**To:** Design
**Subject:** Kick-off, three-jaw gear puller

Fitters in repair shops and on service vans need a hand tool that draws gears, pulleys and bearings off shafts. They often work alone, with the shaft still in the machine. We want to add a medium-size three-jaw gear puller to our range, at 6,000 a year.

**What it must do**
- Pull parts of 60 to 180 mm outside diameter with 45 kN. Nothing may take a lasting set at that load, in any setting the tool allows.
- Reach a part whose back face lies 35 mm from the shaft's end, or 65 mm for parts over 120 mm in diameter.
- Draw at least 50 mm without resetting.
- Keep its hooks on the part before and during the pull, with nobody holding them. The load must stay on when the spanner is let go.
- Leave plain shaft ends unscored. It must also centre in 60 degree centre holes (DIN 332), and follow small shafts 20 mm deep into bores from 14 mm.
- Give an occasional light pull from inside a bore of about 80 mm. This has no rated load.

**Limits**
- It is driven by the 17 mm spanner or socket that fitters carry, with at most 250 N at the end of a 400 mm bar, threads greased.
- Mass at most 3.5 kg.
- It lives among oil, damp and other tools, and gets dropped.
- Worn pieces must be replaceable with ordinary spanners.

**Shop and suppliers**
We have presses, welding, sawing, lathes, machining centres and grinding in house. Regular suppliers do castings, forgings, cold heading, laser cutting, moulding, springs, heat treatment, plating and painting, and we buy standard hardware from stockists.

# The design

**What the pull asks of each leg**

At 45 kN, each of the three hooks carries 15 kN. The hard cases are the largest part, where the legs spread most, and a dry thread, which raises the torque.

I assume these yields for the hardened steels: jaws 1,300 MPa, screw and disc 1,200, straps and bolts 1,100.

**Reaching from 60 to 180 mm**

1. **Jaws hang on swinging straps.**
   - A straight jaw pinned to the yoke 31 mm out, with its hook 140 mm along it, must lean 25° to reach a 90 mm radius. Its hook then slopes away, and 15 kN × tan 25° = 7 kN pushes it off.
   - Jaws sliding on fixed arms stay upright, but 15 kN at 70 mm from the hub is 1,050 N m per arm. At 600 MPa that takes arms of about 20 × 23 mm, or 1 kg for three, and they still stick out on a 60 mm gear.
   - Six straps weigh about 0.3 kg, fold down, and draw the jaws inward under load.

2. **Each jaw has two holes.** A flat strap pulls hard: at 21.5° below level, a pair carries 15 / sin 21.5° = 41 kN. The spare hole lies 28 mm from the working hole, on a line 30° off upright. Hung by it, the jaw sits 14 mm further out and 24 mm lower, so the straps hang steeper on a large gear. I estimate 25 kN there.

**Keeping the hooks on**

3. **One disc on the screw wedges all three jaw tails outward.** A clamp round the legs would have to pass over a 180 mm gear and still close on a 60 mm one, in the space where the part sits. A set screw on each jaw means three settings and hooks that close unevenly. The disc closes the hooks together, and its thread holds the setting.

4. **The jaws are S-shaped.** Their tails stand about 33 mm inward of the pivot, so a 110 mm disc reaches them. With the straps 30° below level, a straight 25 mm shank would need a disc of 2 × (31 + 48 − 12.5) = 133 mm. The yoke's lugs end about 5 mm inside the disc's rim and slant back 30°, so on small gears the tails meet the disc before the lugs.

**Turning 17 mm of hexagon into 45 kN**

5. **The screw is M16 × 2.** With friction of 0.10, the thread takes 45 kN × 7.35 mm × tan(2.5° + 6.6°) = 53 N m and the end bearing 12 N m. The total is 65 N m, or 163 N on the bar. The 2.5° helix is well under the 6.6° friction angle, so the load stays on. Fully out, 208 mm of screw and sleeve stand below the yoke. Hinged at both ends, the thread's core would buckle at that length under about 80 kN.

6. **The end is a pilot with a pull-off sleeve.**
   - A fixed point would score plain shafts, and a fixed flat end can't centre.
   - The 22 mm sleeve stands still on the shaft while the screw turns on a 9 mm ball.
   - Pulled off, it bares an 11.8 mm pilot, 24 mm long. The ball seats in small centre holes and the 60° flank in larger ones.
   - A wire ring holds the sleeve. With the sleeve on, its 9.7 mm groove is the screw's weakest section: 45,000 / 74 mm² = 609 MPa. With the flank in a large centre hole, the thin rim round the ball carries the thrust instead: 45,000 / 46 mm², or about 970 MPa.
   - Two hardened pads, about 20 g together, are packed loose with the tool. Each has a 118° drilled seat, 10 mm wide, in which grease holds it on the bare ball. One is 13 mm wide and 8 mm thick, with a flat end for plain shafts in bores. The other is 14 mm wide and 15 mm long, with a 60° point, cut off at 4 mm, for centre holes over 10 mm wide.

**Sizes along the load path, at 41 kN on a strap pair**

7. **Straps, 23 × 4 mm, C45.** The net section of a pair is 2 × 12.8 × 4 = 102 mm², which gives 400 MPa.

8. **Pivots, M10 bolts with a plain shank.** Rivets would stop a fitter changing a jaw or moving it to its other hole. Double shear is 20,500 / 78.5 = 261 MPa. Bending is 20.5 kN × 5.75 mm = 118 N m, against a plastic moment of 183 N m. The surface yields at 108 N m, though, which is 37 kN on the pair.

9. **Jaws, 25 × 13 mm in the middle, 42CrMo4.** The disc pushes a tail with about 24 kN, some 57 mm above the pivot. That is 1,370 N m, or about 1,000 MPa of bending at the hole. I estimate a peak of 1,150 MPa.

10. **Disc, 10 mm thick, 42CrMo4.** Three slots give finger grip and save 186 g. I estimate 820 MPa in the rim over a slot.

**How each piece is made at 6,000 tools a year**

- **Jaws (18,000):** drop forged flat, with the parting in the middle plane and 5° draft. Bosses, holes and gripping faces are machined, then the jaws are hardened and painted.
- **Yoke:** drop forged along the screw's axis, with the parting rising along the slanted ends. It is milled, drilled, tapped, hardened and blackened.
- **Screw:** headed and thread rolled, which leaves a neck at pitch diameter under the collar. The end is turned, and the ball seat is ground after hardening.
- **Straps (36,000):** pierced and blanked from strip, hardened, zinc plated and baked.
- **Pivot bolts (36,000):** headed, thread rolled, hardened, zinc plated and baked. A standard M10 bolt has 26 mm of thread, which would lie in the grip.
- **Disc and adjusting nut:** laser-cut plate and hexagon bar, both turned. They are welded, then tapped, hardened and blackened as one.
- **Sleeve and loose pads:** turned from 42CrMo4 bar, hardened and blackened.
- **Bought:** ISO 4032 M10 nuts, DIN 127 spring washers, a DIN 7993 B12 ring and a DIN 5401 ball.

**Order of assembly**

1. Press the ball into the screw.
2. Run the disc up the screw, nut toward the head. It can't go on once the yoke and sleeve are there.
3. Grease the thread and screw on the yoke.
4. Spring the ring into its groove, grease the ball and push on the sleeve.
5. Bolt two straps to each lug, with a spring washer under each nut.
6. Bolt in the jaws, all by the same hole.
7. Set the nuts so that the joints move by hand and stay put.
8. Pull once with 45 kN, to bed the ball and the strap holes. Press a ball into the seat of each loose pad with the same load.

**Check against the brief**

- **Parts of 60 to 180 mm:** met at the large end. With the straps 30° below level and the jaws on their spare holes, the hook tips stand on a circle of 2 × (31 + 48 + 14 + 9) = 204 mm. The small end, estimated at 50 mm, is to be tested.
- **45 kN with no lasting set in any setting:** missed. With the working holes on the largest gears, a disc run high flattens the straps. I estimate a limit of 42 kN on a 180 mm gear with the disc 45 mm above the yoke's middle, and 28 kN on 190 mm with it at 50 mm. Such gears go on the spare holes; the instructions must say so. But the tool still allows it: the yoke must get stops that keep the straps 30° or more below level, so that 45 kN puts only 15 / sin 30° = 30 kN on a pair. The 54 kN of a very slippery thread would put 36 kN there, so near the bolts' 37 kN that their yield must be checked. Where on the yoke the stops can bear, and what force they take, is still to be worked out. The ball also beds about 0.05 mm into its seats, and strap hole edges may settle, at the first full pull, which each tool must get before delivery.
- **Reach of 35 and 65 mm:** to be tested; estimated at 40 and 77 mm. With the spare holes the disc only locks from about 120 mm up.
- **50 mm of draw:** met. In any setting, the top of a jaw's tail and the face of its hook stand at most √(180² + 42.5²) = 185 mm apart in height, and the disc bears below that top. With the nut against the collar, the sleeve's end is 231 mm below the disc's underside and the bare ball 202 mm, so they pass the hooks by at least 46 and 17 mm. A part whose back face lies 35 mm from the shaft's end can thus be drawn 81 mm with the sleeve and 52 mm without it. Parts with a nearer back face are off the shaft sooner. This sets the screw's 200 mm shank: with 156 mm, the bare ball could stop 27 mm short of the hooks and draw such a part only 8 mm. In bores under 16 mm only the 24 mm pilot can follow, against the 20 mm asked.
- **Hooks stay on, load stays on:** the thread is self-locking; grip on real parts is to be tested.
- **Shaft ends:** met with the sleeve on, which doesn't turn on the shaft, and in centre holes. The 24 mm pilot should follow into 14 mm bores, but the wire ring stands out to about 13 mm on it, so this is to be tested. In a bore under 22 mm the bare ball would dent the end of a plain shaft, so the flat pad goes between them. It stands still on the shaft while the ball turns in it.
- **Light inside pull:** to be tested. The jaws can be turned to point their hooks outward, but only friction then holds them, while the straps draw them inward. What keeps them out must be worked out before release.
- **250 N on the bar:** met with the sleeve or a pad on, 163 N greased. In smaller centre holes the bare ball takes up to 45 kN × 3.9 mm × 0.10 / sin 30° = 35 N m: 220 N, also met. In large centre holes the flank alone would take 45 kN × 5.45 mm × 0.10 / sin 30° = 49 N m: 255 N. The pointed pad goes between screw and shaft there, and the instructions must say so. It holds in the hole with at least 45 kN × 3.9 mm × 0.10 / sin 30° = 35 N m, against the ball's 12 N m, so the screw turns on its ball. A dry thread needs 92 N m, or 230 N. A very slippery one turns 65 N m into about 54 kN, well over the 42 kN estimated for the 180 mm setting with a raised disc. The strap stops must rule that setting out.
- **3.5 kg:** met, 3.2 kg with the pads.
- **Oil, damp and drops:** to be tested.
- **Replaceable pieces:** met. The legs unbolt with 14 and 16 mm spanners, and the sleeve pulls off by hand. The thrust ball is changed with its screw, and the disc with its nut.

The model that follows doesn't yet have the strap stops, or anything that keeps the turned jaws out in a bore, and both hold up its release. The two pads are loose extras and aren't drawn.

design.py (build123d, millimetres) builds the pieces and their assembly, and ends with product, the parts list, where each made piece names the folder of its shop programs. Its other words: bodies: what moves as one, the first standing still; joins: how the copies of a body hold; joints: a tree, each at 0 in the pose drawn; after: joints that move first; holds_by: the pair that keeps a setting, or hand, or load; lifted: off the floor for this move; flexible: thin and springy; stops: copies that meet at the end of a range; order: each copy with the way it comes from, and how far; show: about six seconds of the product at work; yearly: how many are made in a year; spec: the ratings, loads, sizes and flows of such a product.

FILE: design.py
"""Three-jaw gear puller, 45 kN, with reversible jaws and a locking disc."""
from math import cos, radians, sin, tan

from build123d import *


LEGS = 3
# The rating holds with the disc locking, at any height: on gears of 50 to 160 by the working holes, of 120 to 210 by the spare holes.
RATED_PULL = 45000  # N; with thread and ball greased this takes 65 N m, which is the limit in use
DRY_TORQUE = 92  # N m for the same pull, which the screw must bear if it runs dry
STRAP_PULL, RIM_PUSH = 41000, 24000  # N, the most that this pull puts on a pair of straps and from a tail on the disc
DRAFT = 5  # of the forgings
HEX_LAND = 0.2  # the chamfer of a hexagon begins so far inside its flats

# Forcing screw: ISO metric M16 x 2, for a 17 mm spanner
THREAD_D, PITCH, THREAD_SINK, THREAD_CHAMFER = 16, 2, 17.5, 1.5
SHANK_L, NECK_L, NECK_D = 200, 5, 14.7  # so long that even the bare ball passes the hooks, however high the disc locks
COLLAR_D, COLLAR_H, COLLAR_R, NECK_R = 20, 4, 0.4, 0.8
DRIVE_AF, DRIVE_H, DRIVE_LAND = 17, 18, 1.5
CROWN_D, CROWN_H, CROWN_R = 13.5, 2.5, 0.6
PILOT_D, PILOT_L = 11.8, 24  # carries the sleeve; bare, it follows a shaft into bores from 12
POINT_D, POINT_ANGLE = 10, 60  # with its ball it seats in centre holes to DIN 332
BALL_D, BALL_SEAT_D, BALL_SUNK = 9, 8.95, 1.2  # DIN 5401 ball, pressed in past its middle
DRILL_ANGLE = 118  # the ball bears in two drill cones, packed with MoS2 grease
RING_D, RING_WIRE, RING_ARC, RING_UP = 13, 1, 310, 13  # DIN 7993 B12 wire ring
GROOVE_W, GROOVE_D = 1.5, 9.7  # takes the whole ring while the sleeve goes on or off

# Sleeve tip: a flat cap for shafts without a centre hole; it swivels on the ball and pulls off by hand
SLEEVE_D, SLEEVE_L, SLEEVE_EDGE = 22, 62, 0.6
MOUTH_D, MOUTH_L, COVER = 16.5, 7, 5  # the mouth covers the end of the thread
LEAD_IN_L = 4  # a cone from mouth to bore catches and closes the ring, however it lies in its groove
RELEASE_L = 1.5  # a 20 degree flank of the groove closes it again under a pull of 45 N
BORE_D, RING_SEAT_D = 12, 13.1

# Yoke
HUB_D, HUB_H, HUB_FILLET = 31, 24, 5
LUG_L, LUG_W, LUG_H, LUG_HOLE_X = 51, 15, 20, 31
UNDERCUT_X, UNDERCUT = 46, 30  # the ends slant back, so that the tails reach the disc on small gears
LUG_CORNER, YOKE_EDGE = 6, 3.5
CHEEK_X, CHEEK_R, CHEEK_STOCK = 19, 6, 1.6  # the milled cheeks run out toward the hub

# Straps and their M10 pivots: bolts with a plain shank through the grip, ISO 4032 nuts, DIN 127 spring washers
STRAP_L, STRAP_W, STRAP_T = 55, 23, 4
PIVOT_D, PIVOT_SINK = 10.2, 11.2
BOLT_D, BOLT_PITCH, BOLT_L, BOLT_AF, BOLT_HEAD_H = 10, 1.5, 34, 14, 5
PLAIN_L, RUN_OUT, ROLLED_D, BOLT_EDGE, BOLT_R = 22.5, 1.5, 9, 0.8, 0.2
NUT_AF, NUT_H = 16, 8.4
WASHER_ID, WASHER_OD, WASHER_T, WASHER_SPLIT = 10.2, 18.1, 2.2, 0.8

# Jaw, about its working hole: x outward, y up; the foot is the long end, the tail the short one
SLANT, HOLE_PITCH = 30, 28  # the line of the two holes
INNER, OUTER = -12, 13  # the edges of the middle, square to that line
TAIL_IN, TAIL_OUT, TAIL_TIP, TAIL_ROOT, TAIL_TOP = -33.5, -18, -10, 78, 90
FOOT_IN, FOOT_OUT, FOOT_TIP, FOOT_ROOT, FOOT_SOLE = 17.5, 34.5, 9, -90, -99
TAIL_IN_R, TAIL_OUT_R, FOOT_IN_R, FOOT_OUT_R = 110, 55, 110, 140
TOE_R = 3  # both gripping faces stand square to the shank, so they lie flat behind a large gear and hook under a small one
NOSE_T, NOSE_R, HEAD_R, JAW_EDGE = 6.5, 2.2, 8, 1.2
JAW_T, HOOK_W, TAIL_FLARE, FOOT_FLARE = 13, 20, (64, 76), (-80, -90)
BOSS_D, BOSS_EDGE, RIM_W, WEB_T, RECESS_FROM, RECESS_TO = 20, 2, 3.5, 10.5, -76, 61
BOSS_WIDTHS = LUG_W, LUG_W - 0.6  # the spare boss swings in between the straps with play
BOSS_STOCK, TOE_STOCK = 1.1, 2  # forged on bosses and gripping faces

# Locking disc, and its nut for a 30 mm spanner
DISC_D, DISC_T, DISC_EDGE = 110, 10, 2
DISC_BOSS_D, DISC_BOSS_TOP, DISC_BOSS_H = 50, 38, 1.5
SLOT_R, SLOT_W, SLOT_ARC = 36.5, 17, 52
ADJUSTER_AF, ADJUSTER_H = 30, 14
RELIEF_D = 17  # a counterbore as deep as the unthreaded neck is long lets the nut reach the collar

FIRST_LEG, DISC_TURN, ADJUSTER_TURN, SCREW_TURN = 190, 201, 56, 28
YOKE_Z, DISC_Z = -FOOT_SOLE, 130.5
COLLAR_Z = SLEEVE_L - COVER + SHANK_L
ADJUSTER_Z = DISC_Z + DISC_T + DISC_BOSS_H

LEG_ANGLES = [k * 360 / LEGS for k in range(LEGS)]
JAW_HOLES = [(0, 0), (-HOLE_PITCH * sin(radians(SLANT)), HOLE_PITCH * cos(radians(SLANT)))]
SCREW_END = -SHANK_L - PILOT_L
POINT_L = (PILOT_D - POINT_D) / 2 / tan(radians(POINT_ANGLE / 2))
BALL_TO_APEX = BALL_D / 2 / sin(radians(DRILL_ANGLE / 2))
BALL_DEPTH = COVER + PILOT_L - BALL_SUNK  # ball and ring, from the mouth of the sleeve
RING_DEPTH = COVER + PILOT_L - RING_UP
UP = (Align.CENTER, Align.CENTER, Align.MIN)
DOWN = (Align.CENTER, Align.CENTER, Align.MAX)
OUTWARD = (Align.MIN, Align.CENTER)


def outline(corners):
    """A polygon through (x, y) or (x, y, corner radius)."""
    with BuildSketch(mode=Mode.PRIVATE) as shape:
        Polygon(*[corner[:2] for corner in corners], align=None)
        for x, y, *radius in corners:
            if radius:
                fillet(shape.vertices().sort_by_distance((x, y, 0))[0], *radius)
    return shape.sketch


def top_rim(half):
    """The edges between the top of half a forging and its drafted walls."""
    walls = [edge for face in half.faces() if abs(face.normal_at().Z) < 0.2 for edge in face.edges()]
    return [edge for face in half.faces() if face.normal_at().Z > 0.2 for edge in face.edges() if edge in walls]


def drilled(diameter, depth):
    """A blind hole down from z = 0, so deep at the drill's point."""
    point = diameter / 2 / tan(radians(DRILL_ANGLE / 2))
    with BuildPart(mode=Mode.PRIVATE) as hole:
        with BuildSketch(Plane.XZ):
            Polygon((0, 0), (0, -depth), (diameter / 2, point - depth), (diameter / 2, 0), align=None)
        revolve(axis=Axis.Z)
    return hole.part


def hexagon(across_flats, height, both_ends=False, land=HEX_LAND):
    """A hexagon on z = 0, its corners chamfered at 30 degrees."""
    crown = across_flats / 2 - land
    drop = crown * tan(radians(30))
    with BuildPart(mode=Mode.PRIVATE) as prism:
        with BuildSketch():
            RegularPolygon(across_flats / 2, 6, major_radius=False)
        extrude(amount=height)
        with BuildSketch(Plane.XZ):
            Polygon((crown, height), (2 * crown, height - drop), (2 * crown, height), align=None)
            if both_ends:
                Polygon((crown, 0), (2 * crown, 0), (2 * crown, drop), align=None)
        revolve(axis=Axis.Z, mode=Mode.SUBTRACT)
    return prism.part


def make_forcing_screw():
    """The origin lies under the collar."""
    top = COLLAR_H + DRIVE_H + CROWN_H
    with BuildPart() as screw:
        with BuildSketch(Plane.XZ):
            add(outline([
                (0, SCREW_END), (POINT_D / 2, SCREW_END), (PILOT_D / 2, SCREW_END + POINT_L), (PILOT_D / 2, -SHANK_L, 0.4),
                (THREAD_D / 2 - THREAD_CHAMFER, -SHANK_L), (THREAD_D / 2, -SHANK_L + THREAD_CHAMFER), (THREAD_D / 2, -NECK_L),
                (NECK_D / 2, -NECK_L), (NECK_D / 2, 0, NECK_R), (COLLAR_D / 2, 0, COLLAR_R), (COLLAR_D / 2, COLLAR_H),
                (CROWN_D / 2, COLLAR_H), (CROWN_D / 2, top, CROWN_R), (0, top)]))
            with Locations((GROOVE_D / 2, SCREW_END + RING_UP)):  # ring groove
                Rectangle(PILOT_D, GROOVE_W, align=OUTWARD, mode=Mode.SUBTRACT)
        revolve(axis=Axis.Z)
        with Locations((0, 0, COLLAR_H)):
            add(hexagon(DRIVE_AF, DRIVE_H, land=DRIVE_LAND))
        with Locations(Plane.XY.offset(SCREW_END).reverse()):  # seat of the ball
            add(drilled(BALL_SEAT_D, BALL_SUNK + BALL_TO_APEX), mode=Mode.SUBTRACT)
    return screw.part


def make_sleeve_tip():
    """The origin lies in the mouth."""
    with BuildPart() as sleeve:
        Cylinder(SLEEVE_D / 2, SLEEVE_L, align=DOWN)
        chamfer(sleeve.edges().filter_by(GeomType.CIRCLE), SLEEVE_EDGE)
        add(drilled(BORE_D, BALL_DEPTH + BALL_TO_APEX), mode=Mode.SUBTRACT)
        with BuildSketch(Plane.XZ):  # mouth, lead-in and ring groove
            top, bottom = -RING_DEPTH + GROOVE_W / 2, -RING_DEPTH - GROOVE_W / 2
            Polygon((0, 0), (0, bottom), (RING_SEAT_D / 2, bottom), (RING_SEAT_D / 2, top), (BORE_D / 2, top + RELEASE_L),
                    (BORE_D / 2, -MOUTH_L - LEAD_IN_L), (MOUTH_D / 2, -MOUTH_L), (MOUTH_D / 2, 0), align=None)
        revolve(axis=Axis.Z, mode=Mode.SUBTRACT)
    return sleeve.part


def undercut():
    """The room under the slanted ends of the lugs."""
    run, far = LUG_H / 2 * tan(radians(UNDERCUT)), 3 * LUG_L
    with BuildPart(mode=Mode.PRIVATE) as room:
        with BuildSketch(*[Plane.XZ.rotated((0, 0, angle)) for angle in LEG_ANGLES]):
            add(outline([(UNDERCUT_X + run, LUG_H / 2), (UNDERCUT_X - run, -LUG_H / 2, YOKE_EDGE), (LUG_HOLE_X, -HUB_H / 2),
                         (far, -HUB_H / 2), (far, LUG_H / 2)]))
        extrude(amount=far, both=True)
    return room.part


def yoke_forging():
    with BuildPart() as yoke:
        with BuildSketch() as plan:
            Circle(HUB_D / 2)
            with PolarLocations(LUG_L / 2, LEGS):
                RectangleRounded(LUG_L, LUG_W + 2 * CHEEK_STOCK, LUG_CORNER)
            fillet(plan.vertices().sort_by_distance((0, 0, 0))[:2 * LEGS], HUB_FILLET)
        extrude(amount=HUB_H / 2)
        draft(yoke.faces().filter_by(Plane.XY, reverse=True), Plane.XY, DRAFT)
        with BuildSketch(Plane.XZ):  # the lugs step down from the hub
            add(outline([(0, HUB_H / 2), (HUB_D / 2 + 4, HUB_H / 2, 10), (LUG_HOLE_X - 3, LUG_H / 2, 10),
                         (LUG_L + 2, LUG_H / 2), (LUG_L + 2, HUB_H), (0, HUB_H)]))
        revolve(axis=Axis.Z, mode=Mode.SUBTRACT)
        fillet(top_rim(yoke), YOKE_EDGE)
        mirror(about=Plane.XY)
        add(undercut(), mode=Mode.SUBTRACT)
    return yoke.part


def make_yoke():
    with BuildPart() as yoke:
        add(yoke_forging())
        with Locations(Plane.XY.offset(HUB_H / 2), Plane.XY.reverse().offset(HUB_H / 2)):
            CounterSinkHole(THREAD_D / 2, THREAD_SINK / 2, counter_sink_angle=90)
        with BuildSketch():  # flat cheeks for the straps
            with PolarLocations(CHEEK_X + LUG_L / 2, LEGS):
                with GridLocations(0, LUG_W + 2 * CHEEK_R, 1, 2):
                    SlotCenterToCenter(LUG_L, 2 * CHEEK_R)
        extrude(amount=HUB_H, both=True, mode=Mode.SUBTRACT)
        with PolarLocations(LUG_HOLE_X, LEGS):
            Cylinder(PIVOT_D / 2, 2 * LUG_W, rotation=(90, 0, 0), mode=Mode.SUBTRACT)
    return yoke.part


def flanks(inset=0):
    """The S of the jaw: two bends of its inner edge going down, and two of its outer edge going up."""
    def bend(x, edge, radius):
        return x, (edge - x * cos(radians(SLANT))) / sin(radians(SLANT)), radius

    inner = [bend(TAIL_IN + inset, INNER + inset, TAIL_IN_R - inset), bend(FOOT_IN + inset, INNER + inset, FOOT_IN_R + inset)]
    outer = [bend(FOOT_OUT - inset, OUTER - inset, FOOT_OUT_R - inset), bend(TAIL_OUT - inset, OUTER - inset, TAIL_OUT_R + inset)]
    return inner, outer


def toe(side):
    """The room over a hook (1 the foot, -1 the tail): in along the gripping face, and up just clear of the shank."""
    x, y = (FOOT_IN, FOOT_ROOT) if side > 0 else (TAIL_OUT, TAIL_ROOT)
    length, height, clear = 14, 5.5, 0.2
    room = [(-length, 0), (-clear, 0), (-clear, height), (-length, height)]
    return [(x + side * u, y + side * v) for u, v in room]


def jaw_forging():
    inner, outer = flanks()
    over, under = FOOT_ROOT + TOE_STOCK, TAIL_ROOT - TOE_STOCK
    foot = [(FOOT_IN, over, TOE_R), (FOOT_TIP, over, NOSE_R), (FOOT_TIP, over - NOSE_T, NOSE_R),
            (FOOT_IN - 2, FOOT_SOLE, 6), (FOOT_OUT, FOOT_SOLE, NOSE_R)]
    tail = [(TAIL_OUT, under, TOE_R), (TAIL_TIP, under, NOSE_R), (TAIL_TIP, under + NOSE_T, NOSE_R), (TAIL_IN, TAIL_TOP, HEAD_R)]
    with BuildPart() as jaw:
        with BuildSketch():
            add(outline(inner + foot + outer + tail))
        extrude(amount=HOOK_W / 2)
        draft(jaw.faces().filter_by(Plane.XY, reverse=True), Plane.XY, DRAFT)
        with BuildSketch(Plane.YZ):  # the shank is thinner than the hooks
            add(outline([(FOOT_SOLE, HOOK_W), (FOOT_SOLE, HOOK_W / 2), (FOOT_FLARE[1], HOOK_W / 2, 5), (FOOT_FLARE[0], JAW_T / 2, 15),
                         (TAIL_FLARE[0], JAW_T / 2, 15), (TAIL_FLARE[1], HOOK_W / 2, 5), (TAIL_TOP, HOOK_W / 2), (TAIL_TOP, HOOK_W)]))
        extrude(amount=FOOT_OUT - TAIL_IN, both=True, mode=Mode.SUBTRACT)
        fillet(top_rim(jaw), JAW_EDGE)
        with BuildPart(mode=Mode.SUBTRACT) as recess:  # the sunk flank
            with BuildSketch(Plane.XY.offset(JAW_T / 2)) as panel:
                inner, outer = flanks(RIM_W)
                add(outline([*inner, (FOOT_IN + RIM_W, FOOT_SOLE), (FOOT_OUT - RIM_W, FOOT_SOLE),
                             *outer, (TAIL_OUT - RIM_W, TAIL_TOP), (TAIL_IN + RIM_W, TAIL_TOP)]))
                with Locations((0, (RECESS_FROM + RECESS_TO) / 2)):
                    Rectangle(-2 * TAIL_IN, RECESS_TO - RECESS_FROM, mode=Mode.INTERSECT)
                ends = panel.vertices().group_by(Axis.Y)
                fillet(ends[0] + ends[-1], 2.5)
            extrude(amount=(WEB_T - JAW_T) / 2)
            draft(recess.faces().filter_by(Plane.XY, reverse=True), Plane.XY.offset(JAW_T / 2), -35)
        boss_h = LUG_W / 2 + BOSS_STOCK
        with BuildPart() as bosses:  # their chamfers lead them in between the straps
            with Locations(*JAW_HOLES):
                Cone(BOSS_D / 2, BOSS_D / 2 - boss_h * tan(radians(DRAFT)), boss_h, align=UP)
            chamfer(bosses.edges().group_by(Axis.Z)[-1], BOSS_EDGE)
        mirror(about=Plane.XY)
    return jaw.part


def make_jaw():
    with BuildPart() as jaw:
        add(jaw_forging())
        with BuildSketch():  # milled gripping faces
            for tip, root, *rest in toe(1), toe(-1):
                add(outline([tip, (*root, TOE_R), *rest]))
        extrude(amount=HOOK_W, both=True, mode=Mode.SUBTRACT)
        for hole, width in zip(JAW_HOLES, BOSS_WIDTHS):  # the bosses are faced and drilled
            with Locations(hole), Locations(Plane.XY.offset(width / 2), Plane.XY.reverse().offset(width / 2)):
                Cylinder(BOSS_D / 2, BOSS_EDGE, align=UP, mode=Mode.SUBTRACT)
                CounterSinkHole(PIVOT_D / 2, PIVOT_SINK / 2, counter_sink_angle=90)
    return jaw.part


def make_strap():
    """The origin lies in the inner hole."""
    with BuildPart() as strap:
        with BuildSketch():
            with Locations((STRAP_L / 2, 0)):
                SlotCenterToCenter(STRAP_L, STRAP_W)
            with Locations((0, 0), (STRAP_L, 0)):
                Circle(PIVOT_D / 2, mode=Mode.SUBTRACT)
        extrude(amount=STRAP_T)
    return strap.part


def make_locking_disc():
    with BuildPart() as disc:
        Cylinder(DISC_D / 2, DISC_T, align=UP)
        fillet(disc.edges().filter_by(GeomType.CIRCLE), DISC_EDGE)
        with Locations((0, 0, DISC_T)):
            Cone(DISC_BOSS_D / 2, DISC_BOSS_TOP / 2, DISC_BOSS_H, align=UP)
        with Locations(Plane.XY.reverse()):  # tapped in one pass with the nut
            CounterSinkHole(THREAD_D / 2, THREAD_SINK / 2, counter_sink_angle=90)
        with BuildSketch():
            for angle in LEG_ANGLES:
                SlotArc(Edge.make_circle(SLOT_R, start_angle=angle - SLOT_ARC / 2, end_angle=angle + SLOT_ARC / 2), SLOT_W)
        extrude(amount=DISC_T, mode=Mode.SUBTRACT)
    return disc.part


def make_adjusting_nut():
    with BuildPart() as nut:
        add(hexagon(ADJUSTER_AF, ADJUSTER_H))
        with Locations((0, 0, ADJUSTER_H)):
            CounterBoreHole(THREAD_D / 2, RELIEF_D / 2, NECK_L)
    return nut.part


def make_pivot_bolt():
    """The origin lies under the head. Straps, lug and jaw bear on the plain shank."""
    with BuildPart() as bolt:
        with BuildSketch(Plane.XZ):
            r, start = BOLT_D / 2, -PLAIN_L - RUN_OUT
            add(outline([(0, -BOLT_L), (r - BOLT_EDGE, -BOLT_L), (r, BOLT_EDGE - BOLT_L), (r, start), (ROLLED_D / 2, start),
                         (r, -PLAIN_L), (r, 0, BOLT_R), (r + 1, 0), (r + 1, 1), (0, 1)]))
        revolve(axis=Axis.Z)
        add(hexagon(BOLT_AF, BOLT_HEAD_H))
    return bolt.part


def make_pivot_nut():
    with BuildPart() as nut:
        add(hexagon(NUT_AF, NUT_H, both_ends=True))
        Hole(BOLT_D / 2)
    return nut.part


def make_spring_washer():
    """Free it stands twice as high; squeezed, it presses the straps on lug and jaw."""
    with BuildPart() as washer:
        with BuildSketch():
            Circle(WASHER_OD / 2)
            Circle(WASHER_ID / 2, mode=Mode.SUBTRACT)
            Rectangle(WASHER_OD, WASHER_SPLIT, align=OUTWARD, mode=Mode.SUBTRACT)
        extrude(amount=WASHER_T)
    return washer.part


def make_retaining_ring():
    with BuildPart() as ring:
        with BuildSketch(Plane.XZ):
            with Locations(((RING_D - RING_WIRE) / 2, 0)):
                Circle(RING_WIRE / 2)
        revolve(axis=Axis.Z, revolution_arc=RING_ARC)
    return ring.part


def make_thrust_ball():
    with BuildPart() as ball:
        Sphere(BALL_D / 2)
    return ball.part


# A leg's frames stand in the holes of its lug and its jaw: x outward, y up, z along the bolts
lugs = [Rot(0, 0, FIRST_LEG + angle) * Pos(LUG_HOLE_X, 0, YOKE_Z) * Rot(90, 0, 0) for angle in LEG_ANGLES]
knees = [lug * Pos(STRAP_L, 0, 0) for lug in lugs]
# The six pivots, z toward the nut; the outer bolt of the second leg goes in from the other side
FLIP = Rot(180, 0, 0)
pivots = [lugs[0] * FLIP, knees[0] * FLIP, lugs[1] * FLIP, knees[1], lugs[2] * FLIP, knees[2] * FLIP]
GRIP = LUG_W / 2 + STRAP_T

if __name__ == "__main__":
    jaw, strap, bolt, nut, washer = make_jaw(), make_strap(), make_pivot_bolt(), make_pivot_nut(), make_spring_washer()
    assembly = Compound(children=[
        Pos(0, 0, YOKE_Z) * Rot(0, 0, FIRST_LEG) * make_yoke(),  # Yoke-1
        Pos(0, 0, COLLAR_Z) * Rot(0, 0, SCREW_TURN) * make_forcing_screw(),  # Forcing screw-1
        Pos(0, 0, DISC_Z) * Rot(0, 0, DISC_TURN) * make_locking_disc(),  # Locking disc-1
        Pos(0, 0, ADJUSTER_Z) * Rot(0, 0, ADJUSTER_TURN) * make_adjusting_nut(),  # Adjusting nut-1
        Pos(0, 0, SLEEVE_L) * make_sleeve_tip(),  # Sleeve tip-1
        Pos(0, 0, SLEEVE_L - RING_DEPTH) * make_retaining_ring(),  # Retaining ring-1
        Pos(0, 0, SLEEVE_L - BALL_DEPTH) * make_thrust_ball(),  # Thrust ball-1
        *[knee * jaw for knee in knees],  # Jaw
        *[lug * Pos(0, 0, z) * strap for lug in lugs for z in (-GRIP, LUG_W / 2)],  # Strap
        *[pivot * FLIP * Pos(0, 0, GRIP) * bolt for pivot in pivots],  # Pivot bolt
        *[pivot * Pos(0, 0, GRIP) * Rot(0, 0, 180) * washer for pivot in pivots],  # Spring washer
        *[pivot * Pos(0, 0, GRIP + WASHER_T) * Rot(0, 0, 30) * nut for pivot in pivots],  # Pivot nut
    ])

def turns(mm):
    """Degrees of the thread for so much travel toward the work."""
    return 360 * mm / PITCH


def thread(male, start, end, d=THREAD_D, pitch=PITCH):
    return [{"male": male, "d": d, "pitch": pitch, "from": [0, 0, start], "to": [0, 0, end]}]


def on_bolt(place):
    """A hinge of a leg: positive swings the hook inward."""
    return {"type": "hinge", "at": list(place.position), "axis": list(-Plane(place).z_dir), "lifted": True}


def each(joint, angle):
    return {f"{joint} {n}": angle for n in LEG_NUMBERS}


def fastening(n):
    """The steps that put in pivot bolt n, its washer and its nut."""
    way = Plane(pivots[n - 1]).z_dir
    return [{"put": [f"Pivot bolt-{n}"], "from": list(-way), "travel": BOLT_L + 2},
            {"put": [f"Spring washer-{n}"], "from": list(way), "travel": 12},
            {"put": [f"Pivot nut-{n}"], "from": list(way), "travel": 12}]


def leg_steps(n):
    out = list(Plane(lugs[n - 1]).x_dir)
    return [{"put": [f"Strap-{2 * n - 1}", f"Strap-{2 * n}"], "from": out, "travel": 50}, *fastening(2 * n - 1),
            {"put": [f"Jaw-{n}"], "from": out, "travel": 60}, *fastening(2 * n)]


LEG_NUMBERS = range(1, LEGS + 1)
SCREW_AXIS = {"at": [0, 0, YOKE_Z], "axis": [0, 0, -1]}
SCREW_UP = turns(SLEEVE_L - YOKE_Z + HUB_H / 2)  # the sleeve meets the yoke
DISC_UP = turns(ADJUSTER_Z + ADJUSTER_H - COLLAR_Z)  # the nut meets the collar
DISC_TO_YOKE = turns(DISC_Z - YOKE_Z - HUB_H / 2)
SCREW_DOWN, DISC_DOWN = DISC_TO_YOKE - DISC_UP, DISC_TO_YOKE - SCREW_UP

# Each hinge of a leg with the other at 0, and what the jaw meets at the two ends
SWINGS = {"straps": {-30.6: "Forcing screw-1", 71.8: "Sleeve tip-1"}, "jaw": {-30.4: "Yoke-1", 57.2: "Sleeve tip-1"}}
PARKED = {"screw": SCREW_UP, "disc": DISC_UP}  # the disc stands above the tails, which it passes with the hooks swung in
TAILS_CLEAR = each("jaw", 6)
over_slot = Plane(Pos(0, 0, DISC_Z) * Rot(0, 0, DISC_TURN))  # the weakest place for a tail to bear
ALLOY_STEEL, CARBON_STEEL = "alloy steel 42CrMo4", "steel C45"
BLACK, ZINC = "blackened steel", "zinc steel"

product = {
    "name": "Three-jaw gear puller",
    "yearly": 6000,
    "pieces": {
        "Yoke": {"folder": "yoke", "material": ALLOY_STEEL, "finish": BLACK, "threads": thread(False, -HUB_H / 2, HUB_H / 2)},
        "Forcing screw": {"folder": "forcing_screw", "material": ALLOY_STEEL, "finish": BLACK, "threads": thread(True, -SHANK_L, -NECK_L)},
        "Locking disc": {"folder": "locking_disc", "material": ALLOY_STEEL, "finish": BLACK, "threads": thread(False, 0, DISC_T + DISC_BOSS_H)},
        "Adjusting nut": {"folder": "adjusting_nut", "material": ALLOY_STEEL, "finish": BLACK, "threads": thread(False, 0, ADJUSTER_H - NECK_L)},
        "Sleeve tip": {"folder": "sleeve_tip", "material": ALLOY_STEEL, "finish": BLACK},
        "Jaw": {"folder": "jaw", "material": ALLOY_STEEL, "finish": "gloss black paint"},
        "Strap": {"folder": "strap", "material": CARBON_STEEL, "finish": ZINC},
        "Pivot bolt": {"folder": "pivot_bolt", "material": ALLOY_STEEL, "finish": ZINC,
                       "threads": thread(True, -BOLT_L, -PLAIN_L - RUN_OUT, BOLT_D, BOLT_PITCH)},
        "Pivot nut": {"bought": f"ISO4032 M{BOLT_D}", "finish": ZINC},
        "Spring washer": {"bought": f"spring washer DIN 127 B{BOLT_D}", "material": "spring steel", "finish": ZINC, "grams": 2.5},
        "Retaining ring": {"bought": "round wire snap ring DIN 7993 B12", "material": "spring steel", "finish": "steel", "grams": 0.2, "flexible": True},
        "Thrust ball": {"bought": f"BALL {BALL_D}"},
    },
    "bodies": {
        "yoke": ["Yoke-1"],
        "screw": ["Forcing screw-1", "Thrust ball-1"],
        "disc": ["Locking disc-1", "Adjusting nut-1"],
        "sleeve": ["Sleeve tip-1", "Retaining ring-1"],
        **{f"straps {n}": [f"{piece}-{k}" for piece in ("Strap", "Pivot bolt", "Spring washer", "Pivot nut") for k in (2 * n - 1, 2 * n)]
           for n in LEG_NUMBERS},
        **{f"jaw {n}": [f"Jaw-{n}"] for n in LEG_NUMBERS},
    },
    "joins": [
        ["Adjusting nut-1", "Locking disc-1", "weld"],  # two short MIG fillets at opposite flats; the beads aren't drawn
        ["Thrust ball-1", "Forcing screw-1", "press"],
        ["Retaining ring-1", "Sleeve tip-1", "snap"],  # the ring's inner half runs in the groove of the screw
    ],
    "joints": [
        {"name": "screw", "type": "screw", "on": "yoke", "moves": "screw", **SCREW_AXIS, "pitch": PITCH,
         "range": [SCREW_UP, SCREW_DOWN], "after": {**TAILS_CLEAR, "disc": DISC_UP}, "lifted": True},
        # The disc's rim pushes the tails, and the tails keep it from turning with the screw; the joints are moved apart
        {"name": "disc", "type": "screw", "on": "screw", "moves": "disc", **SCREW_AXIS, "pitch": PITCH,
         "range": [DISC_UP, DISC_DOWN], "after": {**TAILS_CLEAR, "screw": SCREW_UP}},
        {"name": "swivel", "type": "hinge", "on": "screw", "moves": "sleeve", **SCREW_AXIS},
        # What presses each strap on lug and jaw is its nut, through the spring washer
        *[{"name": f"straps {n}", "on": "yoke", "moves": f"straps {n}", **on_bolt(lugs[n - 1]),
           "range": list(SWINGS["straps"]), "after": PARKED, "holds_by": [f"Strap-{2 * n}", "Yoke-1"]} for n in LEG_NUMBERS],
        # A jaw is also unbolted, to hang by its spare hole or to be turned over; only the first hole is a joint
        *[{"name": f"jaw {n}", "on": f"straps {n}", "moves": f"jaw {n}", **on_bolt(knees[n - 1]),
           "range": list(SWINGS["jaw"]), "after": PARKED, "holds_by": [f"Strap-{2 * n}", f"Jaw-{n}"]} for n in LEG_NUMBERS],
    ],
    "stops": [
        # Backed off past the first stop, the screw draws out of the sleeve and gives more reach
        {"joint": "screw", "at": SCREW_UP, "between": ["Sleeve tip-1", "Yoke-1"]},
        {"joint": "screw", "at": SCREW_DOWN, "between": ["Locking disc-1", "Yoke-1"]},
        {"joint": "disc", "at": DISC_UP, "between": ["Adjusting nut-1", "Forcing screw-1"]},
        {"joint": "disc", "at": DISC_DOWN, "between": ["Locking disc-1", "Yoke-1"]},
        *[{"joint": f"{joint} {n}", "at": angle, "between": [f"Jaw-{n}", other]}
          for n in LEG_NUMBERS for joint, ends in SWINGS.items() for angle, other in ends.items()],
    ],
    "order": [
        # Disc and nut are welded, then tapped, hardened and blackened as one
        {"group": "disc", "steps": [{"put": ["Locking disc-1"]}, {"put": ["Adjusting nut-1"], "from": [0, 0, 1], "travel": 20}]},
        {"put": ["Forcing screw-1"]},
        {"put": ["Thrust ball-1"], "from": [0, 0, -1], "travel": BALL_D},
        {"put": ["@disc"], "from": [0, 0, -1], "travel": 135},
        {"put": ["Yoke-1"], "from": [0, 0, -1], "travel": 85},
        {"put": ["Retaining ring-1"], "from": [0, 0, -1], "travel": 20},
        {"put": ["Sleeve tip-1"], "from": [0, 0, -1], "travel": 35},  # ball and thread are greased first
        *[step for n in LEG_NUMBERS for step in leg_steps(n)],
    ],
    "show": [
        {"move": {"screw": turns(-24), "disc": turns(24)}, "seconds": 1},  # the screw is backed off
        {"move": {**each("straps", 40), **each("jaw", -26)}, "seconds": 1.2},  # the hooks go behind the gear
        {"move": {"disc": turns(24 + 18), **each("jaw", -23.4)}, "seconds": 1},  # the disc wedges the tails out and the hooks in
        {"move": {"screw": turns(46), "disc": turns(18 - 46), "swivel": turns(-24 - 46)}, "seconds": 3},  # the pull: only the screw turns
    ],
    "spec": {
        "grams": 3160,
        "loads": [
            {"joint": "screw", "newton_metres": DRY_TORQUE},
            {"on": "Sleeve tip-1", "newtons": RATED_PULL, "way": [0, 0, 1]},
            *[{"on": f"Jaw-{n}", "newtons": RATED_PULL / LEGS, "way": [0, 0, -1],
               "at": list((knees[n - 1] * Pos(FOOT_IN - TOE_R, FOOT_ROOT - 1)).position)} for n in LEG_NUMBERS],
            *[{"on": f"Jaw-{n}", "newtons": STRAP_PULL, "way": list(Plane(knee).x_dir), "at": list(knee.position)} for n, knee in enumerate(knees, 1)],
            {"on": "Locking disc-1", "newtons": RIM_PUSH, "way": list(-over_slot.x_dir), "at": list(over_slot.from_local_coords((DISC_D / 2, 0, DISC_T / 2)))},
        ],
    },
}
